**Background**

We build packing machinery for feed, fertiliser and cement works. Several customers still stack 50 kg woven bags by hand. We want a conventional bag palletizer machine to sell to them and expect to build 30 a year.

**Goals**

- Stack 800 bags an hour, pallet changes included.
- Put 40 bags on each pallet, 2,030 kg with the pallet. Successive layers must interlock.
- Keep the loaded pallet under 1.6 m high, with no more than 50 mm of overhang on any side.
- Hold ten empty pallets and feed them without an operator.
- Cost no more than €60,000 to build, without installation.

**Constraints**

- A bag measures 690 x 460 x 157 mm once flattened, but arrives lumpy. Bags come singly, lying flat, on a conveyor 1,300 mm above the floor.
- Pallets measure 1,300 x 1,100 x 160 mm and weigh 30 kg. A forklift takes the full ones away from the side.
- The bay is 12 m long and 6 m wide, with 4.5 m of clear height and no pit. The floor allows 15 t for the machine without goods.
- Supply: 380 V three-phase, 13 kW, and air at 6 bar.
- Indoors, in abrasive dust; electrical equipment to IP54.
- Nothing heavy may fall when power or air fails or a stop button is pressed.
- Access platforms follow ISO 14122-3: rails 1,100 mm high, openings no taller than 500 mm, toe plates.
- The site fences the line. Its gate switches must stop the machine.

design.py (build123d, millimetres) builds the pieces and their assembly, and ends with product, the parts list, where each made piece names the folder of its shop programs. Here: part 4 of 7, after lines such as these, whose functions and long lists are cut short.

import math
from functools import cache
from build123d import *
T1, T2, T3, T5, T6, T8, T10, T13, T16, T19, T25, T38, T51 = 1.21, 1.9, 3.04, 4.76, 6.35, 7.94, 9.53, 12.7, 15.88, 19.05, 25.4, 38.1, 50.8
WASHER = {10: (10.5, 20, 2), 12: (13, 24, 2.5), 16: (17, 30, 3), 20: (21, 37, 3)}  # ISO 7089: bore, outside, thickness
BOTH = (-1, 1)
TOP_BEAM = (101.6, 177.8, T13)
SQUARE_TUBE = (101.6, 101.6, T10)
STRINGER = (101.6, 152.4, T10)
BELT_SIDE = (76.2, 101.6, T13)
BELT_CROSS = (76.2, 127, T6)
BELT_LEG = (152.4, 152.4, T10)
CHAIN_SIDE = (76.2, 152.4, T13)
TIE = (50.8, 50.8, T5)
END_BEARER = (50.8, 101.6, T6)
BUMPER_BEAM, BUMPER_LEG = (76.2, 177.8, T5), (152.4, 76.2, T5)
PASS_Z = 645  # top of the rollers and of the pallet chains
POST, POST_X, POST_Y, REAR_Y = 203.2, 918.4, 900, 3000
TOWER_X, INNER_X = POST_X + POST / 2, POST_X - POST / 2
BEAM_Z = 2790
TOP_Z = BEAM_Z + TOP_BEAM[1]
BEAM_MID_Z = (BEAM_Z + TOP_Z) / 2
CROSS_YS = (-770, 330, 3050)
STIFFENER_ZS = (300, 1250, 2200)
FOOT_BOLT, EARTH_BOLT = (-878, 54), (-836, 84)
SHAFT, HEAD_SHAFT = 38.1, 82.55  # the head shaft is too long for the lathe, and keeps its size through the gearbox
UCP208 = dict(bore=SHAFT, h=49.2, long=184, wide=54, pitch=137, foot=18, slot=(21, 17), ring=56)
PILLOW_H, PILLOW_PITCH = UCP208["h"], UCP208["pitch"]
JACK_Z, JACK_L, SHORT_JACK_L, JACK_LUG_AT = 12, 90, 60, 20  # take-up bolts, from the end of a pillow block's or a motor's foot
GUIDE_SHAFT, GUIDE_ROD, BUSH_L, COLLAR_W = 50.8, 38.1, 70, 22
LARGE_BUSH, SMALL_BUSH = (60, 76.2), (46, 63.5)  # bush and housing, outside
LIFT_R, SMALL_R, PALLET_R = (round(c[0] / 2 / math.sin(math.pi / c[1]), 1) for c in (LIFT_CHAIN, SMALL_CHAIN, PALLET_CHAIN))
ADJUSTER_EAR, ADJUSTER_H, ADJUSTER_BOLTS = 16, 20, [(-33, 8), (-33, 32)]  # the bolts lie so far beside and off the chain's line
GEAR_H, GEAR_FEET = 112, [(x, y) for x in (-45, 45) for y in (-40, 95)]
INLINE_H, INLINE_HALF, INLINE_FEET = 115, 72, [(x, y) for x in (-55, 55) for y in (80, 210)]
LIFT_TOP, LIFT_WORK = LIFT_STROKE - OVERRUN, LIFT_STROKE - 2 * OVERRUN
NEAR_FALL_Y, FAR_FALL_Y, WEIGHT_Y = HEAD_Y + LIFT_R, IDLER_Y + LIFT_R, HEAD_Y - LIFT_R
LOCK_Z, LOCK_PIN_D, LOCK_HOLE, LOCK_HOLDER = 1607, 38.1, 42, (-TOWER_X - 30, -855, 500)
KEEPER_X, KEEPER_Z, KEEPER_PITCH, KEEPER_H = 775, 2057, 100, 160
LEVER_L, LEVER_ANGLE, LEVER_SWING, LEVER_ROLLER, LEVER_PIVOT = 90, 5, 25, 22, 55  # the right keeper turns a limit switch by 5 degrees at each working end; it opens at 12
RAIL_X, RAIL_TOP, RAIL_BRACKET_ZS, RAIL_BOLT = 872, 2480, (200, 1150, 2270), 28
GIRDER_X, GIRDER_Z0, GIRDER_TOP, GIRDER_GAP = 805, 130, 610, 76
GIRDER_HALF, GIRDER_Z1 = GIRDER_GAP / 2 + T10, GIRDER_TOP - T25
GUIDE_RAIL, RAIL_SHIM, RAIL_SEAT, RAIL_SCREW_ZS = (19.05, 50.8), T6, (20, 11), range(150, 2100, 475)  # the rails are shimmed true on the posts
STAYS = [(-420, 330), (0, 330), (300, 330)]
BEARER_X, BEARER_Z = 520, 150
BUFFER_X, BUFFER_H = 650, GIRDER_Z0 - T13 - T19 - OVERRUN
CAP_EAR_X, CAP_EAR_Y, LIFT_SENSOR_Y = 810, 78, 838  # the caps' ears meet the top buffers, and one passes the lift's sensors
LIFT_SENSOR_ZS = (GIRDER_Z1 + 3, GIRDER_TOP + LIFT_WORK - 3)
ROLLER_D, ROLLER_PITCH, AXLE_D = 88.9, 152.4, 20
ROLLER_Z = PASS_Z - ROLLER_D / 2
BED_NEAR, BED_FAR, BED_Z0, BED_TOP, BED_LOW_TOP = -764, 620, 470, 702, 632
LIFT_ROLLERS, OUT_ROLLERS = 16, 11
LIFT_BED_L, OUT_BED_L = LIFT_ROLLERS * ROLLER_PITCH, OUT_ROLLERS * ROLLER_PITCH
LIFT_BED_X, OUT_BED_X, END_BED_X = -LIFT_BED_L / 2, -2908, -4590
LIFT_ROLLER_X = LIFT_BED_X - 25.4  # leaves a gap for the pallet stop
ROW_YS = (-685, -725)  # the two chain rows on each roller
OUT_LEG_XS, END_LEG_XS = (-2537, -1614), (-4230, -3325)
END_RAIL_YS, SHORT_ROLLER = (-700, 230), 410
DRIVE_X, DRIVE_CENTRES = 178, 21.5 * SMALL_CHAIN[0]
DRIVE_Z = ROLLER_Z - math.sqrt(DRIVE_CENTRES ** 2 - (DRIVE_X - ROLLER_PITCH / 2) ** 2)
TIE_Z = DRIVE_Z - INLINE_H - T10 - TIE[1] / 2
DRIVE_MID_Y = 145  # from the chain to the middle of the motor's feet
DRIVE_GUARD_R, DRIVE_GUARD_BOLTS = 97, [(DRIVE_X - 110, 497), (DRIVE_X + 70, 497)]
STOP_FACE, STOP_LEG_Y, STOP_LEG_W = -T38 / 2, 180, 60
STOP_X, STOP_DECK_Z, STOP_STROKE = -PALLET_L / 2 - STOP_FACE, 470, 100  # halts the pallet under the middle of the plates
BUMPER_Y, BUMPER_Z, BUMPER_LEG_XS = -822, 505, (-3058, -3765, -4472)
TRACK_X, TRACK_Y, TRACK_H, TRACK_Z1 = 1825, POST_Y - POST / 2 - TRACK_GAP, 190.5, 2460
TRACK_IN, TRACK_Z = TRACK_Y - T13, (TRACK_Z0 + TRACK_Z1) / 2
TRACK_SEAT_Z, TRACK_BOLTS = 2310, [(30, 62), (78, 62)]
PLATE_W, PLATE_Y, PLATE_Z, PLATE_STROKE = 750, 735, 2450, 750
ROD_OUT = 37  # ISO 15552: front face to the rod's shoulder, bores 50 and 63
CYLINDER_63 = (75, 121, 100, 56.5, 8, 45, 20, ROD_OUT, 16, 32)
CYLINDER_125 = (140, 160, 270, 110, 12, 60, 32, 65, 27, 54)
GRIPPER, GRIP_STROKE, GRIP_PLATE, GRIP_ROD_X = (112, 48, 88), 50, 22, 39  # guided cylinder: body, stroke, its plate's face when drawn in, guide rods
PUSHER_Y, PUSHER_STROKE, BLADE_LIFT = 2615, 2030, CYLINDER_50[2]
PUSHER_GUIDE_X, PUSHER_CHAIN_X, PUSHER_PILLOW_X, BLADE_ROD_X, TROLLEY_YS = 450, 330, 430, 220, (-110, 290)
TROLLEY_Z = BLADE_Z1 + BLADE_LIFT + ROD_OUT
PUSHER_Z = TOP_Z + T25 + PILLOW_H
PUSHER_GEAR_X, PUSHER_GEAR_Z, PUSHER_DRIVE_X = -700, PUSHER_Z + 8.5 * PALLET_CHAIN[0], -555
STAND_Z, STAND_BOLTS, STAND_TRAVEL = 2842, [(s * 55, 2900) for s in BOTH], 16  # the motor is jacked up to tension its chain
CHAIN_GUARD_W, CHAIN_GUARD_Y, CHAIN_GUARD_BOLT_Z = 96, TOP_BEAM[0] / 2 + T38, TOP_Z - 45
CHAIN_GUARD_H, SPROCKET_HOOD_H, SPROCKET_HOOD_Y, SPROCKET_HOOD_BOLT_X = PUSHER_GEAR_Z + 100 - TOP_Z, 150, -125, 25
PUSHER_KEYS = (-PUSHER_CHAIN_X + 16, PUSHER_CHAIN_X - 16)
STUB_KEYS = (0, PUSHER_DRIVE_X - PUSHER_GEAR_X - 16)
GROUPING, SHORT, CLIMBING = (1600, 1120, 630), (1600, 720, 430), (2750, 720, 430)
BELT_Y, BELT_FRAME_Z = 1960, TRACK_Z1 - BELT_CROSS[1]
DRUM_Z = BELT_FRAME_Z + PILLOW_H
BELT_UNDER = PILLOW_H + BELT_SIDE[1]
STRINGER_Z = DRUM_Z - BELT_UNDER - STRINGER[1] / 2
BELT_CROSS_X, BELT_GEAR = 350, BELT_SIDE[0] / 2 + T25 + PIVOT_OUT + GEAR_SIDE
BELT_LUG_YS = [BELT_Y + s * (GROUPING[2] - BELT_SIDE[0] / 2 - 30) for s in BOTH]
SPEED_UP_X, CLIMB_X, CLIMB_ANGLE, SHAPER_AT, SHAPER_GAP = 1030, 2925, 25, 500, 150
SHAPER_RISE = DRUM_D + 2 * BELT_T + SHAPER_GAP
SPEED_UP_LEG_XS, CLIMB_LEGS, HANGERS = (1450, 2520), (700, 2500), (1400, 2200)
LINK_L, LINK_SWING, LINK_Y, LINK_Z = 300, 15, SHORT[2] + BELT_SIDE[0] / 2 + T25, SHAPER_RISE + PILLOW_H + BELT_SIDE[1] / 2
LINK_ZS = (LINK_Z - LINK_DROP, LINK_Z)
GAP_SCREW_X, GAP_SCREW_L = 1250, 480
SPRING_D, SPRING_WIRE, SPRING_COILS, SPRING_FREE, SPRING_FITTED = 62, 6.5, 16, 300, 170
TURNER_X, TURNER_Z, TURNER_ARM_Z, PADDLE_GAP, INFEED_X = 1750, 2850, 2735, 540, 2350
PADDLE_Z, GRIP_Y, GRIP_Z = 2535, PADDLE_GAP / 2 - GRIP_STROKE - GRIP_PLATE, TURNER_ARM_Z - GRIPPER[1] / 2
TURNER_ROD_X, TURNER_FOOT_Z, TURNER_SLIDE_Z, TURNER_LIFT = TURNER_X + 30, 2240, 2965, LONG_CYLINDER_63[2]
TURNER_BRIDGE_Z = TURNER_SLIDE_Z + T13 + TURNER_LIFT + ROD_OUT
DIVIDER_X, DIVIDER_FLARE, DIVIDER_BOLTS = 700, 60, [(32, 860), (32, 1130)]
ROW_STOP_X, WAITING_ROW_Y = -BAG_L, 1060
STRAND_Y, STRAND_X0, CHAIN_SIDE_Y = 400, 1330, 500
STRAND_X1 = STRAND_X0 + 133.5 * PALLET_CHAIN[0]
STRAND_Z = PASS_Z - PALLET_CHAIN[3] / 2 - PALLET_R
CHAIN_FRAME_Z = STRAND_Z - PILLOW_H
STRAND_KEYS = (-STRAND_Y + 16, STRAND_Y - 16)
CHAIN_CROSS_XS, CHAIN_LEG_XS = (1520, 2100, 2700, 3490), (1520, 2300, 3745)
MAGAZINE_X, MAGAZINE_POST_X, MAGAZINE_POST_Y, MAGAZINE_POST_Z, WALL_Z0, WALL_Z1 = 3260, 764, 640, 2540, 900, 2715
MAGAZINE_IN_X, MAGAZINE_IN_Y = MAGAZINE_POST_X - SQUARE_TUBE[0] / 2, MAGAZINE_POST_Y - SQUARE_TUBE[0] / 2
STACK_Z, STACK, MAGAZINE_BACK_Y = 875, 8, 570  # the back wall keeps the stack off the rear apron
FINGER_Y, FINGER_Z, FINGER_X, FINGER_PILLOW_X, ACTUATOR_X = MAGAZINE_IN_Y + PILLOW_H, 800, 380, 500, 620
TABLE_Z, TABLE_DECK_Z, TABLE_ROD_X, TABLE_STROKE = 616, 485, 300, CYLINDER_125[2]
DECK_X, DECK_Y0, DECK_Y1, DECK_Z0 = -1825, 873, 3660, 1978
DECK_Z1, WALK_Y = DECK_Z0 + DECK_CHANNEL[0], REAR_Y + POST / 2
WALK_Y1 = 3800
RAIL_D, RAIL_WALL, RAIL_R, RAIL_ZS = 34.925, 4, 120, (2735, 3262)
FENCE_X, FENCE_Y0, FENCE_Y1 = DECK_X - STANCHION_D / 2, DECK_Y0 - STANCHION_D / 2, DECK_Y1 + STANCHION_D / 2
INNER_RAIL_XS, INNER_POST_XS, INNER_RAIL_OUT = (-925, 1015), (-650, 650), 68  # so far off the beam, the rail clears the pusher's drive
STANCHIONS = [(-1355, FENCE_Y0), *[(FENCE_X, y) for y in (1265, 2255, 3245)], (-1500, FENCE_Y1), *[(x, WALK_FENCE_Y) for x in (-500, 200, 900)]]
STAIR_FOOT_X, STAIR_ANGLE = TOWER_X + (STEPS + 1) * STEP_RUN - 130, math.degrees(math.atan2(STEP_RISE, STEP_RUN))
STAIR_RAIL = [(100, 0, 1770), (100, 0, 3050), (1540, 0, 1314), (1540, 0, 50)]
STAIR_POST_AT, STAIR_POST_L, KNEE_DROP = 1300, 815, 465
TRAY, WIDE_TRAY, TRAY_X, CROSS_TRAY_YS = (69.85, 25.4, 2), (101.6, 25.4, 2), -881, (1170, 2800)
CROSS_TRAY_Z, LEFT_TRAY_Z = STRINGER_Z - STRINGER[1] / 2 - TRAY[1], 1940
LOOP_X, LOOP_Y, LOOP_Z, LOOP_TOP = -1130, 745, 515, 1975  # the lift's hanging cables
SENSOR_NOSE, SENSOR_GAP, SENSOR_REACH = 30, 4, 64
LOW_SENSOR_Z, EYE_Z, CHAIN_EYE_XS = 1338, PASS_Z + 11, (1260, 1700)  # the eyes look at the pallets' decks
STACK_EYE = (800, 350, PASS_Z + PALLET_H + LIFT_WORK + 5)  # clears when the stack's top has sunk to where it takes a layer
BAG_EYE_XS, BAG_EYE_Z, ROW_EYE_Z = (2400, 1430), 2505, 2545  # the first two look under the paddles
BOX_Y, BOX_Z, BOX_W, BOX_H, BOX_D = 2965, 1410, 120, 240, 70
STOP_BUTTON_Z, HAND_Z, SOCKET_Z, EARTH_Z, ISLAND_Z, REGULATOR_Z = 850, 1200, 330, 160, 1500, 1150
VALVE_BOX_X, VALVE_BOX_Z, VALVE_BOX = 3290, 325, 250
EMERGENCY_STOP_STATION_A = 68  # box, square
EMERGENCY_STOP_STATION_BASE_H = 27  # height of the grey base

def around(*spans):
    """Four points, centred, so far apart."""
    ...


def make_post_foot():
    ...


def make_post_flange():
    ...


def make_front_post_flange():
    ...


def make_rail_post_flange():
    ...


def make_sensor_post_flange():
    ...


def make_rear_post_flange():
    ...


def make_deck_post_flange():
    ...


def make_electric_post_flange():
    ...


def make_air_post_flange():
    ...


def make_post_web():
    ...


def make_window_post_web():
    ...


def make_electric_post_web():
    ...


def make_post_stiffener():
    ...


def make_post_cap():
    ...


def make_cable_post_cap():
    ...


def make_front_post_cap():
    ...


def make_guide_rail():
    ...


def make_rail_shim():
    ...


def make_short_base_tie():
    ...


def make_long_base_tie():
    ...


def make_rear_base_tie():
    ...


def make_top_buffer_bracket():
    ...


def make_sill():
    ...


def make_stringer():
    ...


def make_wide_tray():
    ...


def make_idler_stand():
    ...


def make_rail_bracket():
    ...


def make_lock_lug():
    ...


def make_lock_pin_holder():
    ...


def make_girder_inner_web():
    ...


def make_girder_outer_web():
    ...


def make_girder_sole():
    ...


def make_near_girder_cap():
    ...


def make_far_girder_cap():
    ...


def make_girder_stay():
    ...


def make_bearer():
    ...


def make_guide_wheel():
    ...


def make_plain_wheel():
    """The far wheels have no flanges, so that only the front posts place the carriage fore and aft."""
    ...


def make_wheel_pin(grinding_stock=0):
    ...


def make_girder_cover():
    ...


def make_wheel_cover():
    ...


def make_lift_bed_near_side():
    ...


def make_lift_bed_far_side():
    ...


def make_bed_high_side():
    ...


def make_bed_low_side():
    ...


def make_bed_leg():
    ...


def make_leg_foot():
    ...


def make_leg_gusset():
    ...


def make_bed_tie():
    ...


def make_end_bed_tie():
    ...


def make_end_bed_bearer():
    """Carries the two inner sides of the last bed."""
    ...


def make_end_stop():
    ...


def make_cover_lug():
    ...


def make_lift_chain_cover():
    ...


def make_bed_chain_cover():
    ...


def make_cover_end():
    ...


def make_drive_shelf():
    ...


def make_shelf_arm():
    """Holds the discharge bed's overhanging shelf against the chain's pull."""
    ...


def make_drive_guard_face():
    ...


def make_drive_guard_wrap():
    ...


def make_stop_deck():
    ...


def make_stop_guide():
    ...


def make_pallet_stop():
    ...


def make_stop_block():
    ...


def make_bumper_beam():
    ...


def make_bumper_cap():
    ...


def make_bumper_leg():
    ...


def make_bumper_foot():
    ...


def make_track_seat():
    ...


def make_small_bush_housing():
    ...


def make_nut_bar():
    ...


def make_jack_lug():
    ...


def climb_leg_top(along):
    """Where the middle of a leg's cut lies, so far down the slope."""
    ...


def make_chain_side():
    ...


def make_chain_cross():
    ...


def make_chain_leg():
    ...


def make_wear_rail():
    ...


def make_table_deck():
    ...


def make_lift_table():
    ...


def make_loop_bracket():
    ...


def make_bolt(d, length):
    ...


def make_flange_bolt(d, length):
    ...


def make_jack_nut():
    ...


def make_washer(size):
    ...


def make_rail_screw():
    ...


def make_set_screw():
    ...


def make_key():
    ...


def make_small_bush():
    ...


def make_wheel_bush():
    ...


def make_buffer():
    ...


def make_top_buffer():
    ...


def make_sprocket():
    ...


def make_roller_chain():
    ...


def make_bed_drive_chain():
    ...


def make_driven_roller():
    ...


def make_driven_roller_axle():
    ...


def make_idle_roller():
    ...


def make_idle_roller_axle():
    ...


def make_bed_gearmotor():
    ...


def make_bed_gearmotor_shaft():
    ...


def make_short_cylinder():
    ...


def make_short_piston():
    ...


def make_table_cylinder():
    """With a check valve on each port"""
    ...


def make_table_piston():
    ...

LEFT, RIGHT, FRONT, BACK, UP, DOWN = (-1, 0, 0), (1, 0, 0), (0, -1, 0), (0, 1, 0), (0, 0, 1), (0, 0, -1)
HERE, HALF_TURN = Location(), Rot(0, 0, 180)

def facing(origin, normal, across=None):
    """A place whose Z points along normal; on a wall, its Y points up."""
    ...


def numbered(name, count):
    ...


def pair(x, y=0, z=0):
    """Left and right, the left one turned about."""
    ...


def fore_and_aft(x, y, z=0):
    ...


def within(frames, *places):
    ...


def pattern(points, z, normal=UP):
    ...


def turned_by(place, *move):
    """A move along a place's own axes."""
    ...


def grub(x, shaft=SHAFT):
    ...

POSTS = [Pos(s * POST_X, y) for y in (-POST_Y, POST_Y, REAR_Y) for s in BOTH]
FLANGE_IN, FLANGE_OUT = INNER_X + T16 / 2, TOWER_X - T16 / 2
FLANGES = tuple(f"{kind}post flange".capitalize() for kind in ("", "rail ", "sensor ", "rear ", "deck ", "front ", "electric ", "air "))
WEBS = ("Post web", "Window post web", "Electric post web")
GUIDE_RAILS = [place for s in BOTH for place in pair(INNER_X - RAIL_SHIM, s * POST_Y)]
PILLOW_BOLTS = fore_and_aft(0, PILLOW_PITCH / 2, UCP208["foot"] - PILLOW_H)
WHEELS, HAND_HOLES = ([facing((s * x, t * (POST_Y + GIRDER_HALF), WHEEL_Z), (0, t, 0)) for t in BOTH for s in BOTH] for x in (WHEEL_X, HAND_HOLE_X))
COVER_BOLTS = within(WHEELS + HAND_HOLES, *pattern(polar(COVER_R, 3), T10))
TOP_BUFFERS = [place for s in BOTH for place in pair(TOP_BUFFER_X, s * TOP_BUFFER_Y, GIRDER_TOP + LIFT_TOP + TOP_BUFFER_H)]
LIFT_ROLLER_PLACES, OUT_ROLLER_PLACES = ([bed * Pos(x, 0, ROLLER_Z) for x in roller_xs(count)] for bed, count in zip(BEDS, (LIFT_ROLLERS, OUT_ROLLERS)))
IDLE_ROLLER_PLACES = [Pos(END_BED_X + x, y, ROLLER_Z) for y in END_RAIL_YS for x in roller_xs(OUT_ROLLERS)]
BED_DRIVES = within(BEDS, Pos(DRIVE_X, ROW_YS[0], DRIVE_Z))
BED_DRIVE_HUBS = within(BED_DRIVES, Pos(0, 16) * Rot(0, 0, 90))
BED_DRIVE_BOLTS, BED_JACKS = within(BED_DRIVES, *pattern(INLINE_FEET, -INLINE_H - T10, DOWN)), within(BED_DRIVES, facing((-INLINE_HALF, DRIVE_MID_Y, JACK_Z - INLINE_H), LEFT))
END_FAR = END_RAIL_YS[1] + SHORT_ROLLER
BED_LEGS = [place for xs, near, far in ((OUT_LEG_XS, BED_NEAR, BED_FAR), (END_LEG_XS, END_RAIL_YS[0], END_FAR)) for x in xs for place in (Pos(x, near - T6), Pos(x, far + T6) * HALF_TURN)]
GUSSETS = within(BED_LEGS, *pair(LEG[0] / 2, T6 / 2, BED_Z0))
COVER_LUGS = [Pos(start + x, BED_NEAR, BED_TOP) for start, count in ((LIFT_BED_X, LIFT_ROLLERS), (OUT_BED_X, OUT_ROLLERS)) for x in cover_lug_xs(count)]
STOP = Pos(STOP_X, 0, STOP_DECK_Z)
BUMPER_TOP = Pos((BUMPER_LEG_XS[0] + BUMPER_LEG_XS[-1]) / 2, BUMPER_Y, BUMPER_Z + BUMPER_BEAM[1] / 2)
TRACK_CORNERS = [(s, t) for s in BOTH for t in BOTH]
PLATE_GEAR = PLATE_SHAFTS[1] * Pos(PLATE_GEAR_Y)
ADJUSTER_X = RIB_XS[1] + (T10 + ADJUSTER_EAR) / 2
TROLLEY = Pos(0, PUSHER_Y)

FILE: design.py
TROLLEY_BUSHES = within([TROLLEY], *[facing((x, y - math.copysign(BUSH_L / 2, y), BEAM_MID_Z), (0, math.copysign(1, y), 0)) for x in (-PUSHER_GUIDE_X, PUSHER_GUIDE_X) for y in TROLLEY_YS])
PUSHER_ADJUSTERS = [TROLLEY * facing((s * PUSHER_CHAIN_X, TROLLEY_YS[0] - (T10 + ADJUSTER_EAR) / 2, PUSHER_Z - SMALL_R), DOWN, (0, s, 0)) for s in BOTH]
PUSHER_COLLARS = [TROLLEY * Pos(s * PUSHER_GUIDE_X, y + t * ((BUSH_L + COLLAR_W) / 2 + run), BEAM_MID_Z) * Rot(0, 0, 90 * t) for t, y, run in zip(BOTH, TROLLEY_YS, (PUSHER_STROKE, 0)) for s in BOTH]
BLADE_RODS = [TROLLEY * Pos(s * BLADE_ROD_X) for s in BOTH]
BLADE_CYLINDER = TROLLEY * facing((0, 0, TROLLEY_Z), DOWN, BACK)
PUSHER_SHAFTS = [Pos(0, y, PUSHER_Z) for y in CROSS_YS[1:]]
PUSHER_PILLOWS = within(PUSHER_SHAFTS, *pair(PUSHER_PILLOW_X))
PUSHER_SPROCKETS = within(PUSHER_SHAFTS, *pair(PUSHER_KEYS[0]))
STUB = Pos(PUSHER_GEAR_X, CROSS_YS[2], PUSHER_GEAR_Z)
PUSHER_GEAR = STUB * HALF_TURN

PUSHER_DRIVE_SPROCKETS = [PUSHER_SHAFTS[1] * Pos(PUSHER_DRIVE_X + 16), STUB * Pos(STUB_KEYS[1]) * HALF_TURN]
STAND = Pos(PUSHER_GEAR_X, CROSS_YS[2] - TOP_BEAM[0] / 2)
STAND_JACK, STAND_BOLT_PLACES = STAND * facing((0, -JACK_Z, STAND_Z), DOWN), [STAND * facing((x, -T16, z), FRONT) for x, z in STAND_BOLTS]
CHAIN_GUARD, *SPROCKET_HOODS = (Pos(x, CROSS_YS[2], TOP_Z) for x in (PUSHER_DRIVE_X, -PUSHER_CHAIN_X, PUSHER_CHAIN_X))
GUARD_BOSSES = [guard * facing((x, s * CHAIN_GUARD_Y, CHAIN_GUARD_BOLT_Z - TOP_Z), (0, s, 0))
                for guard, x, s in [*[(CHAIN_GUARD, 0, s) for s in BOTH], *[(hood, s * SPROCKET_HOOD_BOLT_X, 1) for hood in SPROCKET_HOODS for s in BOTH]]]

CLIMB = Pos(CLIMB_X, BELT_Y, DRUM_Z) * Rot(0, CLIMB_ANGLE, 0)
BELTS = {"grouping": (Pos(GROUPING[0] / 2, BELT_Y, DRUM_Z) * HALF_TURN, GROUPING), "speed-up": (Pos(SPEED_UP_X, BELT_Y, DRUM_Z), SHORT),
         "climbing": (CLIMB, CLIMBING), "shaper": (CLIMB * Pos(SHAPER_AT, 0, SHAPER_RISE) * Rot(180, 0, 0), SHORT)}
BELT_FRAMES = [frame for frame, _ in BELTS.values()]
BELT_SIDES = [frame * Pos(0, s * belt[2], -PILLOW_H - BELT_SIDE[1] / 2) for frame, belt in BELTS.values() for s in BOTH]
BELT_CROSSES = [frame * Pos(x, 0, BELT_CROSS[1] / 2 - PILLOW_H) for frame, belt in BELTS.values() for x in (BELT_CROSS_X, belt[0] - BELT_CROSS_X)]
BELT_BEDS = within(BELT_FRAMES, Pos(0, 0, BELT_CROSS[1] - PILLOW_H))
DRUMS = [(frame * Pos(x) * Rot(0, 0, -90), belt) for frame, belt in BELTS.values() for x in (0, belt[0])]
DRUM_PLACES = [place for place, _ in DRUMS]
DRUM_BODIES = [f"{name} {end}" for name in BELTS for end in ("belt", "tail drum")]
DRUM_PILLOWS = [place * hand for place, belt in DRUMS for hand in pair(belt[2])]
DRUM_PILLOW_BOLTS, BELT_LUGS = within(DRUM_PILLOWS, *PILLOW_BOLTS), [place for y in BELT_LUG_YS for place in pair(POST_X, y, DRUM_Z - BELT_UNDER)]
NUT_BAR = Pos(0, 0, -PILLOW_H - BELT_SIDE[2])
DRUM_NUT_BARS = [place * Pos(s * belt[2]) * NUT_BAR for place, belt in DRUMS[1::2] for s in BOTH]
LINKS = [CLIMB * facing((x, s * LINK_Y, z), (0, s, 0), LEFT) for x, z in zip(HANGERS, LINK_ZS) for s in BOTH]
LINK_ENDS = within(LINKS, Pos(LINK_L))
DROP_ARMS = [CLIMB * Pos(HANGERS[0] - LINK_L, s * (LINK_Y - T25 / 2), LINK_Z) for s in BOTH]
SPRING_TOPS = [CLIMB * Pos(GAP_SCREW_X, s * SHORT[2], SHAPER_RISE + PILLOW_H) for s in BOTH]
SPRINGS = within(SPRING_TOPS, Pos(0, 0, -SPRING_FITTED))
BELT_LEGS = [Pos(x, BELT_Y) for x in (*SPEED_UP_LEG_XS, *[climb_leg_top(along).X for along in CLIMB_LEGS])]
BELT_FEET = within(BELT_LEGS, *[Pos(0, s * SHORT[2]) for s in BOTH])
TURNER = Pos(TURNER_X, BELT_Y, TURNER_Z) * Rot(0, -90, 0)
TURNER_HEAD = Pos(TURNER_ROD_X, BELT_Y)
TURNER_RODS, TURNER_CYLINDER = within([TURNER_HEAD], *fore_and_aft(0, BLADE_ROD_X)), TURNER_HEAD * facing((0, 0, TURNER_BRIDGE_Z), DOWN, BACK)
TURNER_POST_Y = SHORT[2] + BELT_SIDE[0] / 2 + SQUARE_TUBE[0] / 2
GRIPPERS = within([Pos(TURNER_X, BELT_Y)], *fore_and_aft(0, GRIP_Y, GRIP_Z))
PADDLES = within(GRIPPERS, Pos(0, GRIP_STROKE + GRIP_PLATE))
TURNER_TOP = TURNER * facing((85, 0, 0), RIGHT)
DIVIDERS = [Pos(s * DIVIDER_X, 0, TRACK_Z1 + T6) for s in BOTH]

STRAND_SHAFTS = [Pos(x, 0, STRAND_Z) * Rot(0, 0, -90) for x in (STRAND_X0, STRAND_X1)]
STRAND_SPROCKETS = within(STRAND_SHAFTS, *pair(STRAND_KEYS[0]))
STRAND_PILLOWS = within(STRAND_SHAFTS, *pair(CHAIN_SIDE_Y))
CHAIN_LEGS = [place for x in CHAIN_LEG_XS for place in fore_and_aft(x, -CHAIN_SIDE_Y - CHAIN_SIDE[0] / 2)]
JACKS = [frame * facing((tail - UCP208["long"] / 2, s * y, JACK_Z - PILLOW_H), LEFT) for frame, (tail, _, y) in [*BELTS.values(), (Pos(0, 0, STRAND_Z), (STRAND_X1, 0, CHAIN_SIDE_Y))] for s in BOTH]
HUNG_GEARS = [*[place * Pos(belt[2] + BELT_GEAR) for place, belt in DRUMS[::2]], STRAND_SHAFTS[0] * Pos(CHAIN_SIDE_Y + BELT_GEAR)]
HUNG_GEAR_BODIES = [*DRUM_BODIES[::2], "pallet chains"]
MAGAZINE = Pos(MAGAZINE_X)
MAGAZINE_FACES = [MAGAZINE, MAGAZINE * HALF_TURN]
MAGAZINE_POSTS = within(MAGAZINE_FACES, *pair(MAGAZINE_POST_X, MAGAZINE_POST_Y))
FINGER_SHAFTS = within(MAGAZINE_FACES, Pos(0, -FINGER_Y, FINGER_Z))
FINGER_PILLOWS = within(within(FINGER_SHAFTS, Rot(90, 0, 0)), *pair(FINGER_PILLOW_X))
ACTUATORS = within(FINGER_SHAFTS, Pos(ACTUATOR_X))
TABLE_CYLINDER = MAGAZINE * Pos(0, 0, TABLE_DECK_Z) * HALF_TURN
TABLE_RODS = [MAGAZINE * Pos(s * TABLE_ROD_X) for s in BOTH]

DECK_MID_Z = (DECK_Z0 + DECK_Z1) / 2
STANCHION_PLACES = [Pos(x, y, RAIL_ZS[0]) * Rot(0, 0, 90 * (x == FENCE_X)) for x, y in STANCHIONS]
STAIR_RAILS = [Pos(TOWER_X, y) for y in (WALK_Y - RAIL_D / 2, WALK_Y1 + RAIL_D / 2)]
STAIR_POSTS = within(STAIR_RAILS, Pos(STAIR_RAIL[1]) * Rot(0, STAIR_ANGLE, 0) * Pos(STAIR_POST_AT))
STAIR_FEET = [Pos(STAIR_FOOT_X, WALK_Y), Pos(STAIR_FOOT_X, WALK_Y1) * HALF_TURN]
DECK_BRACKETS = [Pos(-TOWER_X, y) for y in (POST_Y, REAR_Y)]
INNER_RAIL_PLACE = Pos(0, CROSS_YS[2] + TOP_BEAM[0] / 2 + INNER_RAIL_OUT, RAIL_ZS[1])
SIDE_TRAYS = [Pos(T16 + WIDE_TRAY[0] / 2 - TOWER_X, (POST_Y + REAR_Y) / 2, LEFT_TRAY_Z), Pos(TOWER_X + WIDE_TRAY[0] / 2, 1910, CROSS_TRAY_Z - WIDE_TRAY[1] - 3)]
LOOP_BRACKET, EARTH_STUD = Pos(-POST_X, LOOP_Y, LOOP_TOP), facing((-POST_X, REAR_Y + T13 / 2, EARTH_Z), BACK)
BOX = facing((-TOWER_X, BOX_Y, BOX_Z), LEFT)
SOCKET = facing((-POST_X, REAR_Y + T13 / 2, SOCKET_Z), BACK)
ISLAND, REGULATOR = (facing((TOWER_X, REAR_Y, z), RIGHT) for z in (ISLAND_Z, REGULATOR_Z))
STATIONS = {"rear": facing((TOWER_X, REAR_Y, STOP_BUTTON_Z), RIGHT),  # stop buttons
            "platform": facing((-850, CROSS_YS[2] + TOP_BEAM[0] / 2 + T10, BEAM_MID_Z), BACK),
            "front": facing((TOWER_X + T10, -POST_Y, HAND_Z), RIGHT),
            "magazine": facing((MAGAZINE_X + MAGAZINE_POST_X + SQUARE_TUBE[0] / 2 + T10, -MAGAZINE_POST_Y, HAND_Z), RIGHT),
            "discharge": facing((END_BED_X - 2 * T10, END_RAIL_YS[0] + 60, PASS_Z + 50), LEFT),
            "infeed": BELT_FEET[-1] * facing((0, BELT_LEG[1] / 2 + T10, STOP_BUTTON_Z), BACK)}
STATION_PLACES, STATION_GLAND = list(STATIONS.values()), facing((0, -EMERGENCY_STOP_STATION_A / 2, EMERGENCY_STOP_STATION_BASE_H / 2), FRONT)
VALVES = facing((VALVE_BOX_X, -MAGAZINE_IN_Y, VALVE_BOX_Z), FRONT)
LEVER_REACH = (KEEPER_H + LEVER_ROLLER) / 2 - LEVER_L * math.sin(math.radians(LEVER_ANGLE))
LIMITS = [facing((RAIL_X, WEIGHT_Y - 45, KEEPER_Z + z - LEVER_PIVOT), FRONT) for z in (LEVER_REACH, -LIFT_WORK - LEVER_REACH)]  # for the lift's lower and upper end
LIMIT_LEVERS = [place * Pos(42, LEVER_PIVOT) * Rot(0, 0, -angle) for place, angle in zip(LIMITS, (LEVER_ANGLE, 0))]
SENSED = SENSOR_NOSE + SENSOR_GAP
SWITCHES = {**{name: facing((-CAP_EAR_X - SENSED, LIFT_SENSOR_Y, z), LEFT) for name, z in zip(("lift down", "lift up"), LIFT_SENSOR_ZS)},
            **{name: facing((ADJUSTER_X + x, TRACK_IN - SENSOR_REACH, TRACK_Z - SMALL_R - ADJUSTER_H / 2 - SENSED), DOWN, FRONT) for name, x in (("plates shut", 0), ("plates open", PLATE_STROKE))},
            "pusher home": facing((-PUSHER_GUIDE_X - LARGE_BUSH[1] / 2 - SENSED, STAND.position.Y - SENSOR_REACH, BEAM_MID_Z), LEFT)}
TURNER_HOME = Pos(TURNER_X + GEAR_H + T19 + SENSOR_REACH, BELT_Y, TURNER_ARM_Z + T13 + SENSED)
EYES = {**{name: facing((x, BELT_Y + SHORT[2] + BELT_SIDE[0] / 2 + T6, BAG_EYE_Z), BACK, UP) for name, x in zip(("bag count", "bag at turner"), BAG_EYE_XS)},
        "row full": facing((ROW_STOP_X - SENSOR_NOSE, BELT_Y, ROW_EYE_Z), LEFT, UP),
        "stack top": facing(STACK_EYE, RIGHT, DOWN),
        **{name: facing((x, y + 2 * T6, EYE_Z), BACK, UP) for name, x, y in (("discharge full", END_BED_X + 4 * ROLLER_PITCH, END_FAR), ("discharge gap", OUT_BED_X + OUT_BED_L - 20, BED_FAR))},
        **{name: facing((x, BED_FAR + T5, EYE_Z), BACK, UP) for name, x in zip(("infeed gap", "pallet waiting"), CHAIN_EYE_XS)},
        "magazine low": facing((MAGAZINE_X, MAGAZINE_BACK_Y + SENSOR_NOSE + 1, LOW_SENSOR_Z), BACK, UP)}
SENSOR_SEATS = {**dict.fromkeys(("lift down", "lift up"), CAP_EAR_X + SENSED - INNER_X - T16), "row full": SENSOR_NOSE - T16, "magazine low": SENSOR_NOSE + 1 - 2 * T6}  # so much nearer the nose than usual
SENSOR_NUTS = {name: place * Pos(0, 0, -SENSOR_SEATS.get(name, 0)) for name, place in {**SWITCHES, **EYES}.items()}
PALLET_EYE = facing((STOP_X, BED_FAR + 2 * T6, EYE_Z), BACK, UP)
NAME_PLATES = [facing((-TOWER_X, -895, 1622), LEFT), facing((-2085, BED_NEAR - T6, 533), FRONT), facing((0, CROSS_YS[0] - TOP_BEAM[0] / 2, 2860), FRONT), facing((MAGAZINE_X, -MAGAZINE_IN_Y, 750), FRONT),
               facing((MAGAZINE_X - MAGAZINE_IN_X, -450, 1078), LEFT)]

PLATES, PRESSES, FINGERS = ["left plate", "right plate"], ["left press", "right press"], ["front fingers", "rear fingers"]
PLATE_SHAFT_BODIES, PUSHER_SHAFT_BODIES = ["plate tail shaft", "plate drive shaft"], ["pusher tail shaft", "pusher head shaft"]
STRAND_BODIES, BED_BODIES, BED_DRIVE_BODIES = ["pallet chains", "pallet tail shaft"], ["lift", "frame"], ["lift rollers", "discharge rollers"]
HEAD_HOODS, IDLER_GUARDS = ["left hood", "right hood"], ["left idler hood", "right idler hood"]
BED_BENCHES, BELT_BENCHES, LAYER_BAGS = ["carriage", None], [None, None, None, "shaper"], numbered("layer bag", 5)
PUSHER_DRIVE_BODIES = ["pusher head shaft", "pusher motor"]
BELT_OWNERS, LINK_BODIES, GRIPS = ["frame", "frame", "frame", "shaper"], numbered("shaper link", 4), ["front paddle", "rear paddle"]
BUTTONS, LIMIT_BODIES = [f"{name} stop button" for name in STATIONS], ["lower limit lever", "upper limit lever"]
GEAR_OWNERS, GEAR_BENCHES = [*BELT_OWNERS, "frame"], [f"{name} motor" for name in HUNG_GEAR_BODIES]
PUSHER_GUARDS = ["chain guard", "left sprocket hood", "right sprocket hood"]

# Groups that are built on the bench: the moves from their place outward, and the larger group that some go into
BY_CRANE, FROM_FRONT = [(0, 0, 4000)], [(0, -3000, 0)]
GROUP_WAYS = {
    **dict.fromkeys(["carriage", "pallet stop", "chain cover", "table", "track", "plates", "top frame", "pusher motor", "head", *STRAND_BODIES, *DRUM_BODIES[:4], PUSHER_SHAFT_BODIES[0], *HEAD_HOODS, *IDLER_GUARDS, PUSHER_GUARDS[0]], BY_CRANE),
    PUSHER_SHAFT_BODIES[1]: [(0, 0, 60), (0, -300, 0), *BY_CRANE],
    **dict.fromkeys(PUSHER_GUARDS[1:], [(0, 0, 110), (0, 300, 0), *BY_CRANE]),
    **dict.fromkeys(["drive guard", "weight", "guard", "arm bracket", "torque arm", *PLATE_SHAFT_BODIES, "front fingers", "pin 1", "pin 2"], FROM_FRONT),
    **dict.fromkeys(["rear fingers", "pin 3", "pin 4"], [(0, 3000, 0)]),
    **dict.fromkeys([*numbered("wheel", 4), "trolley"], [(0, 0, -800)]),
    **{name: [(-s * 100, 0, 0), (0, 0, 1000)] for name, s in zip(PRESSES, BOTH)},
    **{name: [turned_by(CLIMB, 0, 0, lift)] for name, lift in zip(DRUM_BODIES[4:], (1500, 1500, -800, -800))},
    "shaper": [turned_by(CLIMB, *move) for move in ((0, 0, 20), (-80, 0, 0), (0, 0, 1500))],
    **{name: [turned_by(place, 0, 0, 300)] for name, place in zip(LINK_BODIES, LINKS)},
    **{name: [turned_by(place, 200, 0, 0), (0, 0, 600)] for name, place in zip([*GEAR_BENCHES, "plate motor"], [*HUNG_GEARS, PLATE_GEAR])},
    "turner": [(0, 0, -50), (-400, 0, 0), (0, 0, 2000)],
    "paddles": [(-400, 0, 0), (0, 0, 2000)],
    "lock pin": [(0, 0, 400), (-1000, 0, 0)],
}
GROUP_WITHIN = {**dict.fromkeys([*numbered("wheel", 4), *numbered("pin", 4), "pallet stop"], "carriage"), **dict.fromkeys(["plates", *PRESSES, *PLATE_SHAFT_BODIES], "track"),
                **dict.fromkeys(DRUM_BODIES[6:], "shaper"), **dict(zip(GEAR_BENCHES, DRUM_BODIES[::2])), "trolley": "top frame"}


# ---------------------------------------------------------------- the record of the assembly

COPIES, BODIES, JOINS, STEPS_MADE, COUNT = {}, {"frame": []}, [], [], {}
built = cache(lambda make: make())


def all_of(*names):
    return [f"{name}-{k + 1}" for name in names for k in range(COUNT.get(name, 0))]


def touch(a, b):
    (one, p), (other, q) = COPIES[a], COPIES[b]
    near = all(lo < hi + 0.6 for low, high in ((p.min, q.max), (q.min, p.max)) for lo, hi in zip(low, high))
    return near and one.distance_to(other) < 0.3


def fit(make, places, way=UP, body="frame", to=(), join="weld", bench=None, name=None, far=4000):
    """Places the copies of a piece, in the order of assembly, and records their bodies, joins and ways in.

    way: where a copy comes from, in its own axes; a list of moves; "wound"; or "with" for the other half of a bought unit.
    body and bench (the group that is built on the bench first) are a name, or a list that shares the copies out evenly.
    to: the pieces that each copy is joined to where it touches them.
    """
    name = name or make.__name__.removeprefix("make_").replace("_", " ").capitalize()
    copies, partners = [place * built(make) for place in places], STEPS_MADE[-len(places):]
    for k, (place, copy) in enumerate(zip(places, copies)):
        own, group = (v[k * len(v) // len(places)] if isinstance(v, list) else v for v in (body, bench))
        others = [other for other in all_of(*([to] if isinstance(to, str) else to)) if other in BODIES.get(own, ())]
        COUNT[name] = COUNT.get(name, 0) + 1
        label = f"{name}-{COUNT[name]}"
        COPIES[label] = copy, copy.bounding_box(optimal=False)
        BODIES.setdefault(own, []).append(label)
        JOINS.extend([label, other, join] for other in others if touch(label, other))
        if way == "with":
            partners[k][1]["put"].append(label)
        elif way == "wound":
            STEPS_MADE.append((group, {"put": [label], "in_place": "wound"}))
        else:
            moves = [turned_by(place, *move) for move in (way if isinstance(way, list) else [way])]
            STEPS_MADE.append((group, {"put": [label], **({"path": moves} if isinstance(way, list) else {"from": moves[0], "travel": far})}))
    return copies


def washers(d, places, body="frame", bench=None):
    return fit(lambda: make_washer(WASHER[d]), places, body=body, bench=bench, name=f"Washer M{d}", far=20)


def bolts(d, length, places, body="frame", bench=None, then=None, washer=False):
    """Hexagon bolts; then: the move that takes one away where there is no room straight out."""
    way = [(0, 0, length + 2), then] if then else UP
    return fit(lambda: make_bolt(d, length), within(places, Pos(0, 0, WASHER[d][2] if washer else 0)), way, body, bench=bench, name=f"Bolt M{d}x{length}", far=length + 15)


def flange_bolts(d, length, places, body="frame", bench=None):
    return fit(lambda: make_flange_bolt(d, length), places, body=body, bench=bench, name=f"Flange bolt M{d}x{length}", far=length + 15)


def set_screws(hubs, x, body, bench=None, shaft=SHAFT):
    return fit(make_set_screw, within(hubs, grub(x, shaft)), body=body, bench=bench, far=30)


def order_of_assembly():
    """The recorded steps; each bench group goes in when its last piece is on."""
    groups = {}
    last = {group: k for k, (group, _) in enumerate(STEPS_MADE)}
    for k, (group, step) in enumerate(STEPS_MADE):
        groups.setdefault(group, []).append(step)
        if group and last[group] == k:
            groups[GROUP_WITHIN.get(group)] += [{"group": group, "steps": groups[group]}, {"put": [f"@{group}"], "path": GROUP_WAYS[group]}]
    return groups[None]


def hinge(body, place, axis=RIGHT, on="frame", **more):
    return {"name": body, "type": "hinge", "on": on, "moves": body, "at": list(place.position), "axis": turned_by(place, *axis), **more}


def slide(body, at, axis, stroke, on="frame", back=0, **more):
    return {"name": body, "type": "slide", "on": on, "moves": body, "at": list(at), "axis": list(axis), "range": [-back, stroke], **more}


def chained(follows, drive, driven, driver, chain, **more):
    return {"follows": follows, "drive": drive, "between": [driven, driver], "belt": chain, **more}


def drive(joint, fixed, moving, rated, peak, speed, brake=False):
    return {"joint": joint, "by": [fixed, moving], "rated": rated, "peak": peak, "speed": speed, "brake": brake}


def thread(male, d, pitch, start, end):
    return {"male": male, "d": d, "pitch": pitch, "from": list(start), "to": list(end)}


def tapped(d, pitch, points, z0, z1):
    return [thread(False, d, pitch, (x, y, z0), (x, y, z1)) for x, y in points]


def bought(name, material, finish, grams, threads=(), **more):
    return {"bought": name, "material": material, "finish": finish, "grams": grams, **({"threads": list(threads)} if threads else {}), **more}


def unit(name, **parts):
    """The pieces of one bought unit: material, finish, grams and threads of each."""
    return {part.replace("_", " ").capitalize(): bought(name, *facts) for part, facts in parts.items()}


def air_cylinder(name, size, body, rod, grams, screw_pitch, rod_pitch):
    return unit(name, **{body: ("aluminium", "anodised aluminium", round(0.7 * grams), tapped(size[4], screw_pitch, around(size[3]), 0, -20)),
                         rod: ("steel C45", "chrome", round(0.3 * grams), [thread(True, size[8], rod_pitch, (0, 0, size[7]), (0, 0, size[7] + size[9]))])})


def grub_thread(x, outer, shaft=SHAFT):
    return [thread(False, 8, 1.25, (x, -outer / 2, 0), (x, -shaft / 2, 0))]


def made(material, finish, *names):
    return {name: {"folder": name.lower().replace(" ", "_"), "material": material, "finish": finish} for name in names}


def spot(place, *point):
    return tuple((place * Pos(*point)).position)


def cable(d, finish, start, *moves, body="frame", radius=4):
    """A cable from start, on body; the radius of its bends is in diameters.

    A move is a point; one coordinate to run to, as ("z", 2000); or the name of another body, to which the next move hangs free.
    """
    points = [(body, Vector(start))]
    for move in moves:
        if isinstance(move, str):
            body = move
            continue
        goal = Vector(move) if len(move) == 3 else Vector([move[1] if axis == move[0] else v for axis, v in zip("xyz", points[-1][1])])
        if (goal - points[-1][1]).length > 1:
            points.append((body, goal))
    through, last = [], len(points) - 2
    for k, ((first, a), (second, b)) in enumerate(zip(points, points[1:])):
        way, bend = (b - a).normalized(), min(radius * d, 0.49 * (b - a).length)
        if first == second or not last:
            through += [[first, list(a + way * bend * (k > 0)), list(way)], [second, list(b - way * bend * (k < last)), list(way)]]
    return {"d": d, "finish": finish, "through": through}


def to_point(point, order):
    """Moves that reach a point, one coordinate after another."""
    return [(axis, point["xyz".index(axis)]) for axis in order]


if __name__ == "__main__":
    assembly = Compound(children=[
        # the tower
        *fit(make_post_foot, POSTS),  # Post foot
        *fit(make_post_web, [POSTS[0], *POSTS[1::2]], to="Post foot"),  # Post web
        *fit(make_window_post_web, [POSTS[2]], to="Post foot"),  # Window post web
        *fit(make_electric_post_web, [POSTS[4]], to="Post foot"),  # Electric post web
        *fit(make_post_flange, [Pos(FLANGE_OUT, POST_Y)], to=("Post foot", *WEBS)),  # Post flange
        *fit(make_rail_post_flange, [*pair(FLANGE_IN, -POST_Y), Pos(FLANGE_IN, POST_Y)], to=("Post foot", *WEBS)),  # Rail post flange
        *fit(make_sensor_post_flange, [Pos(-FLANGE_IN, POST_Y)], to=("Post foot", *WEBS)),  # Sensor post flange
        *fit(make_rear_post_flange, [Pos(s * FLANGE_IN, REAR_Y) for s in BOTH], to=("Post foot", *WEBS)),  # Rear post flange
        *fit(make_deck_post_flange, [Pos(-FLANGE_OUT, POST_Y)], to=("Post foot", *WEBS)),  # Deck post flange
        *fit(make_front_post_flange, [Pos(s * FLANGE_OUT, -POST_Y) for s in BOTH], to=("Post foot", "Post web")),  # Front post flange
        *fit(make_electric_post_flange, [Pos(-FLANGE_OUT, REAR_Y)], to=("Post foot", "Electric post web")),  # Electric post flange
        *fit(make_air_post_flange, [Pos(FLANGE_OUT, REAR_Y)], to=("Post foot", "Post web")),  # Air post flange
        *fit(make_post_stiffener, within(POSTS[:2], *[Pos(0, 0, z) for z in STIFFENER_ZS]), FRONT, to=WEBS + FLANGES),  # Post stiffener
        *fit(make_rail_shim, within(GUIDE_RAILS, *[Pos(0, 0, z) for z in RAIL_SCREW_ZS]), LEFT, far=100),  # Rail shim
        *fit(make_guide_rail, GUIDE_RAILS, LEFT, far=100),  # Guide rail
        *fit(make_rail_screw, within(GUIDE_RAILS, *[facing((RAIL_SEAT[1] - GUIDE_RAIL[0], 0, z), LEFT) for z in RAIL_SCREW_ZS]), far=60),  # Rail screw
        *fit(make_sill, [Pos(0, s * POST_Y) for s in BOTH], to="Post foot"),  # Sill
        *fit(make_short_base_tie, pair(POST_X, 0, T19 + SQUARE_TUBE[1] / 2), to="Post foot"),  # Short base tie
        *fit(make_long_base_tie, pair(POST_X, (POST_Y + REAR_Y) / 2, T19 + SQUARE_TUBE[1] / 2), to="Post foot"),  # Long base tie
        *fit(make_rear_base_tie, [Pos(0, REAR_Y, T19 + SQUARE_TUBE[1] / 2)], to=FLANGES),  # Rear base tie
        *fit(make_wide_tray, within(SIDE_TRAYS, Rot(0, 0, 90)), to=FLANGES),  # Wide tray
        *fit(make_stringer, [Pos(s * POST_X, (POST_Y + REAR_Y) / 2, STRINGER_Z) for s in BOTH], to=WEBS),  # Stringer
        *fit(make_wide_tray, [Pos(0, y, CROSS_TRAY_Z) for y in CROSS_TRAY_YS], LEFT, to="Stringer"),  # Wide tray
        *fit(make_front_post_cap, [Pos(s * POST_X, -POST_Y, BEAM_Z - T13 / 2) * Rot(0, 90 + 90 * s, 0) for s in BOTH], FRONT, to=WEBS + FLANGES),  # Front post cap
        *fit(make_post_cap, [*pair(POST_X, POST_Y, BEAM_Z - T13), Pos(POST_X, REAR_Y, BEAM_Z - T13)], to=WEBS + FLANGES),  # Post cap
        *fit(make_cable_post_cap, [POSTS[4] * Pos(0, 0, BEAM_Z - T13) * HALF_TURN], to=WEBS + FLANGES),  # Cable post cap
        *fit(make_idler_stand, [Pos(s * (INNER_X + T25 / 2)) for s in BOTH], to="Post cap"),  # Idler stand
        *fit(make_loop_bracket, [LOOP_BRACKET], to=FLANGES),  # Loop bracket
        *fit(make_rail_bracket, [Pos(s * (RAIL_X + T10 / 2), WEIGHT_Y, z) for s in BOTH for z in RAIL_BRACKET_ZS], FRONT, to="Post web"),  # Rail bracket
        *fit(make_lock_lug, [Pos(-965, WEIGHT_Y, LOCK_Z)], FRONT, to="Post web"),  # Lock lug
        *fit(make_lock_pin_holder, [Pos(LOCK_HOLDER)], LEFT, to="Front post flange"),  # Lock pin holder
        *fit(make_track_seat, [facing((s * TOWER_X, t * TRACK_Y, TRACK_SEAT_Z - T19 / 2), (0, 0, s * t), (s, 0, 0)) for s, t in TRACK_CORNERS], RIGHT, to=FLANGES),  # Track seat
        *fit(make_buffer, [Pos(x, y, T19) for x, y in around(2 * BUFFER_X, 2 * POST_Y)]),  # Buffer
        *bolts(16, 30, [facing((-TOWER_X, *FOOT_BOLT), LEFT)]),  # Bolt M16x30
        *bolts(10, 16, [facing((-TOWER_X, *EARTH_BOLT), LEFT), EARTH_STUD]),  # Bolt M10x16
        # the discharge beds
        *fit(make_leg_foot, BED_LEGS),  # Leg foot
        *fit(make_bed_leg, BED_LEGS, to="Leg foot"),  # Bed leg
        *fit(make_bed_tie, [Pos(x, (BED_NEAR + BED_FAR) / 2, TIE_Z) for x in OUT_LEG_XS], to="Bed leg"),  # Bed tie
        *fit(make_end_bed_tie, [Pos(x, (END_RAIL_YS[0] + END_FAR) / 2, TIE_Z) for x in END_LEG_XS], to="Bed leg"),  # End bed tie
        *fit(make_end_bed_bearer, [Pos(x, (END_RAIL_YS[0] + END_FAR) / 2, BED_Z0 - END_BEARER[1] / 2) for x in END_LEG_XS], to="Bed leg"),  # End bed bearer
        *fit(make_leg_gusset, [*[GUSSETS[k] for k in (1, 2, 4, 7)], *GUSSETS[8:]], to="Bed leg"),  # Leg gusset
        *fit(make_shelf_arm, [BED_DRIVES[1] * Pos(-INLINE_HALF, DRIVE_MID_Y, TIE_Z - DRIVE_Z)], to="Bed tie"),  # Shelf arm
        *fit(make_drive_shelf, [BED_DRIVES[1] * Pos(0, 0, -INLINE_H - T10)], to=("Bed tie", "Shelf arm")),  # Drive shelf
        *fit(make_bed_high_side, [Pos(OUT_BED_X, BED_NEAR)], to="Bed leg"),  # Bed high side
        *fit(make_bed_low_side, [Pos(OUT_BED_X + OUT_BED_L, BED_FAR) * HALF_TURN, *[p for y in END_RAIL_YS for p in (Pos(END_BED_X, y), Pos(END_BED_X + OUT_BED_L, y + SHORT_ROLLER) * HALF_TURN)]], to=("Bed leg", "End bed bearer")),  # Bed low side
        *fit(make_end_stop, [Pos(END_BED_X)], to="Bed low side"),  # End stop
        *fit(make_cover_lug, COVER_LUGS[2:], to="Bed high side"),  # Cover lug
        # the carriage
        *fit(make_girder_sole, fore_and_aft(0, POST_Y, GIRDER_Z0), body="lift", bench="carriage"),  # Girder sole
        *fit(make_girder_inner_web, [Pos(0, s * (POST_Y - GIRDER_HALF + T10 / 2)) for s in BOTH], body="lift", to="Girder sole", bench="carriage"),  # Girder inner web
        *fit(make_girder_stay, [Pos(x, s * POST_Y, z) for s in BOTH for x, z in STAYS], body="lift", to="Girder inner web", bench="carriage"),  # Girder stay
        *fit(make_girder_outer_web, [Pos(0, s * (POST_Y + GIRDER_HALF - T10 / 2)) for s in BOTH], body="lift", to="Girder sole", bench="carriage"),  # Girder outer web
        *fit(make_near_girder_cap, [Pos(0, -POST_Y, GIRDER_Z1)], body="lift", to=("Girder inner web", "Girder outer web"), bench="carriage"),  # Near girder cap
        *fit(make_far_girder_cap, [Pos(0, POST_Y, GIRDER_Z1)], body="lift", to=("Girder inner web", "Girder outer web"), bench="carriage"),  # Far girder cap
        *fit(make_bearer, pair(BEARER_X, 0, BEARER_Z + STRINGER[1] / 2), DOWN, "lift", "Girder inner web", bench="carriage"),  # Bearer
        *fit(make_lift_bed_near_side, [Pos(LIFT_BED_X, BED_NEAR - T6 / 2)], body="lift", to="Bearer", bench="carriage"),  # Lift bed near side
        *fit(make_lift_bed_far_side, [Pos(LIFT_BED_X, BED_FAR + T6 / 2)], body="lift", to="Bearer", bench="carriage"),  # Lift bed far side

        *fit(make_bed_tie, [p for x in (LIFT_ROLLER_X + DRIVE_X + 180, LIFT_BED_X + 40) for p in pair(x, (BED_NEAR + BED_FAR) / 2, TIE_Z)], body="lift", to=("Lift bed near side", "Lift bed far side"), bench="carriage"),  # Bed tie
        *fit(make_drive_shelf, [BED_DRIVES[0] * Pos(0, 0, -INLINE_H - T10)], body="lift", to="Bed tie", bench="carriage"),  # Drive shelf
        *fit(make_stop_deck, [STOP], body="lift", to=("Lift bed near side", "Lift bed far side"), bench="carriage"),  # Stop deck
        *fit(make_stop_guide, [STOP * Pos(STOP_FACE - T13 - 0.5, s * STOP_LEG_Y, T13) for s in BOTH], body="lift", to="Stop deck", bench="carriage"),  # Stop guide
        *fit(make_cover_lug, COVER_LUGS[:2], body="lift", to="Lift bed near side", bench="carriage"),  # Cover lug
        *bolts(16, 35, [facing((x, s * (POST_Y + GIRDER_HALF), z), (0, s, 0)) for s in BOTH for x, z in STAYS], "lift", "carriage"),  # Bolt M16x35
        *fit(make_guide_wheel, within(WHEELS[:2], Pos(0, 0, -GIRDER_HALF)), body=numbered("guide wheel", 2), bench=numbered("wheel", 2)),  # Guide wheel
        *fit(make_plain_wheel, within(WHEELS[2:], Pos(0, 0, 1 - T10 - GIRDER_GAP)), body=numbered("guide wheel", 4)[2:], bench=numbered("wheel", 4)[2:]),  # Plain wheel
        *fit(make_wheel_bush, within(WHEELS, Pos(0, 0, -GIRDER_HALF - BUSH_L / 2)), body=numbered("guide wheel", 4), to=("Guide wheel", "Plain wheel"), join="press", bench=numbered("wheel", 4)),  # Wheel bush
        *fit(make_wheel_pin, within(WHEELS, Rot(180, 0, 0)), body="lift", bench=numbered("pin", 4)),  # Wheel pin
        *fit(make_wheel_cover, WHEELS, body="lift", bench=numbered("pin", 4)),  # Wheel cover
        *bolts(8, 25, within(WHEELS, Pos(0, 0, T10)), "lift", numbered("pin", 4)),  # Bolt M8x25
        *fit(make_girder_cover, HAND_HOLES, body="lift", bench="carriage"),  # Girder cover
        *flange_bolts(8, 20, COVER_BOLTS, "lift", "carriage"),  # Flange bolt M8x20
        *fit(make_short_cylinder, [STOP], DOWN, "lift", bench="carriage"),  # Short cylinder
        *fit(make_short_piston, [STOP], "with", "pallet stop"),  # Short piston
        *bolts(8, 25, within([STOP], *pattern(around(CYLINDER_63[3]), T13)), "lift", "carriage"),  # Bolt M8x25
        *fit(make_pallet_stop, [STOP * Pos(0, 0, ROD_OUT)], body="pallet stop", bench="pallet stop"),  # Pallet stop
        *fit(make_stop_block, [STOP * Pos(0, 0, ROD_OUT)], RIGHT, "pallet stop", "Pallet stop", bench="pallet stop"),  # Stop block
        *fit(make_jack_lug, BED_JACKS, BACK, BED_BODIES, "Drive shelf", bench=BED_BENCHES, far=40),  # Jack lug
        *fit(make_bed_gearmotor, BED_DRIVES, body=BED_BODIES, bench=BED_BENCHES),  # Bed gearmotor
        *fit(make_bed_gearmotor_shaft, BED_DRIVE_HUBS, "with", BED_DRIVE_BODIES),  # Bed gearmotor shaft
        *washers(10, BED_DRIVE_BOLTS, BED_BODIES, BED_BENCHES),  # Washer M10
        *bolts(10, 30, BED_DRIVE_BOLTS, BED_BODIES, BED_BENCHES, washer=True),  # Bolt M10x30
        *fit(make_jack_nut, within(BED_JACKS, Pos(0, 0, JACK_LUG_AT + T13)), body=BED_BODIES, bench=BED_BENCHES, far=30),  # Jack nut
        *bolts(10, SHORT_JACK_L, within(BED_JACKS, Pos(0, 0, SHORT_JACK_L)), BED_BODIES, BED_BENCHES),  # Bolt M10x60
        *fit(make_key, within(BED_DRIVE_HUBS, Pos(0, 0, SHAFT / 2)), body=BED_DRIVE_BODIES, bench=BED_BENCHES),  # Key
        *fit(make_sprocket, BED_DRIVE_HUBS, [(-48, 0, 0), (0, 300, 0)], BED_DRIVE_BODIES, bench=BED_BENCHES),  # Sprocket
        *set_screws(BED_DRIVE_HUBS, 8, BED_DRIVE_BODIES, BED_BENCHES),  # Set screw
        *fit(make_driven_roller_axle, LIFT_ROLLER_PLACES, body="lift", bench="carriage"),  # Driven roller axle
        *fit(make_driven_roller, LIFT_ROLLER_PLACES, "with", numbered("lift roller", LIFT_ROLLERS)),  # Driven roller
        *bolts(10, 25, within(LIFT_ROLLER_PLACES, facing((0, BED_NEAR - T6, 0), FRONT), facing((0, BED_FAR + T6, 0), BACK)), "lift", "carriage"),  # Bolt M10x25
        *fit(make_top_buffer_bracket, TOP_BUFFERS, to=FLANGES),  # Top buffer bracket
        *fit(make_top_buffer, within(TOP_BUFFERS, Rot(180, 0, 0)), far=45),  # Top buffer
        # the discharge rollers, the chains and their covers
        *fit(make_driven_roller_axle, OUT_ROLLER_PLACES),  # Driven roller axle
        *fit(make_driven_roller, OUT_ROLLER_PLACES, "with", numbered("discharge roller", OUT_ROLLERS)),  # Driven roller
        *bolts(10, 25, within(OUT_ROLLER_PLACES, facing((0, BED_NEAR - T6, 0), FRONT), facing((0, BED_FAR + T6, 0), BACK))),  # Bolt M10x25
        *fit(make_idle_roller_axle, IDLE_ROLLER_PLACES),  # Idle roller axle
        *fit(make_idle_roller, IDLE_ROLLER_PLACES, "with", numbered("idle roller", 2 * OUT_ROLLERS)),  # Idle roller
        *bolts(10, 25, within(IDLE_ROLLER_PLACES, facing((0, -T6, 0), FRONT), facing((0, SHORT_ROLLER + T6, 0), BACK))),  # Bolt M10x25
        *fit(make_roller_chain, [place * Pos(0, ROW_YS[1 - k % 2]) for row in (LIFT_ROLLER_PLACES, OUT_ROLLER_PLACES) for k, place in enumerate(row[:-1])], "wound", ["lift"] * (LIFT_ROLLERS - 1) + ["frame"] * (OUT_ROLLERS - 1)),  # Roller chain
        *fit(make_bed_drive_chain, within(BED_DRIVES, Rot(0, -math.degrees(math.atan2(ROLLER_Z - DRIVE_Z, ROLLER_PITCH / 2 - DRIVE_X)), 0)), "wound", BED_BODIES),  # Bed drive chain
        *fit(make_lift_chain_cover, [Pos(LIFT_BED_X, BED_NEAR, BED_TOP)], body="lift"),  # Lift chain cover
        *fit(make_bed_chain_cover, [Pos(OUT_BED_X, BED_NEAR, BED_TOP)], bench="chain cover"),  # Bed chain cover
        *fit(make_cover_end, [Pos(OUT_BED_X, BED_NEAR, BED_TOP)], LEFT, to="Bed chain cover", bench="chain cover"),  # Cover end
        *bolts(6, 12, within(COVER_LUGS, Pos(0, 20, T3)), BED_BODIES),  # Bolt M6x12
        *fit(make_drive_guard_face, [Pos(OUT_BED_X + DRIVE_X, BED_NEAR - T6, DRIVE_Z)], bench="drive guard"),  # Drive guard face
        *fit(make_drive_guard_wrap, [Pos(OUT_BED_X + DRIVE_X, BED_NEAR - T6, DRIVE_Z)], BACK, to="Drive guard face", bench="drive guard"),  # Drive guard wrap
        *bolts(6, 12, [facing((OUT_BED_X + x, BED_NEAR - T6 - T3, z), FRONT) for x, z in DRIVE_GUARD_BOLTS]),  # Bolt M6x12
        *fit(make_bumper_foot, [Pos(x, BUMPER_Y) for x in BUMPER_LEG_XS]),  # Bumper foot
        *fit(make_bumper_leg, [Pos(x, BUMPER_Y) for x in BUMPER_LEG_XS], to="Bumper foot"),  # Bumper leg
        *fit(make_bumper_beam, [BUMPER_TOP], to="Bumper leg"),  # Bumper beam
        *fit(make_bumper_cap, within([BUMPER_TOP], *pair((BUMPER_LEG_XS[0] - BUMPER_LEG_XS[-1] + BUMPER_LEG[0] + T3) / 2)), to="Bumper beam"),  # Bumper cap
        # the pallet chains and the magazine
        *fit(make_leg_foot, CHAIN_LEGS),  # Leg foot
        *fit(make_chain_leg, CHAIN_LEGS, to="Leg foot"),  # Chain leg
        *fit(make_chain_side, [Pos(0, s * CHAIN_SIDE_Y, CHAIN_FRAME_Z - CHAIN_SIDE[1] / 2) for s in BOTH], to="Chain leg"),  # Chain side
        *fit(make_nut_bar, [STRAND_SHAFTS[1] * Pos(s * CHAIN_SIDE_Y) * NUT_BAR for s in BOTH], BACK, far=260),  # Nut bar
        *fit(make_table_deck, [TABLE_CYLINDER], to="Chain side"),  # Table deck
        *fit(make_small_bush_housing, within(TABLE_RODS, Pos(0, 0, TABLE_DECK_Z - 25)), to="Table deck"),  # Small bush housing
        *fit(make_chain_cross, [Pos(x, 0, CHAIN_FRAME_Z + TIE[1] / 2) for x in CHAIN_CROSS_XS], to="Chain side"),  # Chain cross
        *fit(make_jack_lug, JACKS[8:], BACK, to="Chain side"),  # Jack lug
        *fit(make_wear_rail, fore_and_aft((STRAND_X0 + STRAND_X1) / 2, STRAND_Y, CHAIN_FRAME_Z + TIE[1]), to="Chain cross"),  # Wear rail
        *fit(make_small_bush, within(TABLE_RODS, Pos(0, 0, TABLE_DECK_Z - 25)), to="Small bush housing", join="press"),  # Small bush
        *fit(make_table_cylinder, [TABLE_CYLINDER], DOWN),  # Table cylinder
        *fit(make_table_piston, [TABLE_CYLINDER], "with", "magazine table"),  # Table piston
        *bolts(12, 30, within([TABLE_CYLINDER], *pattern(around(CYLINDER_125[3]), T16))),  # Bolt M12x30
        *fit(make_lift_table, [MAGAZINE * Pos(0, 0, TABLE_Z)], body="magazine table", bench="table"),  # Lift table
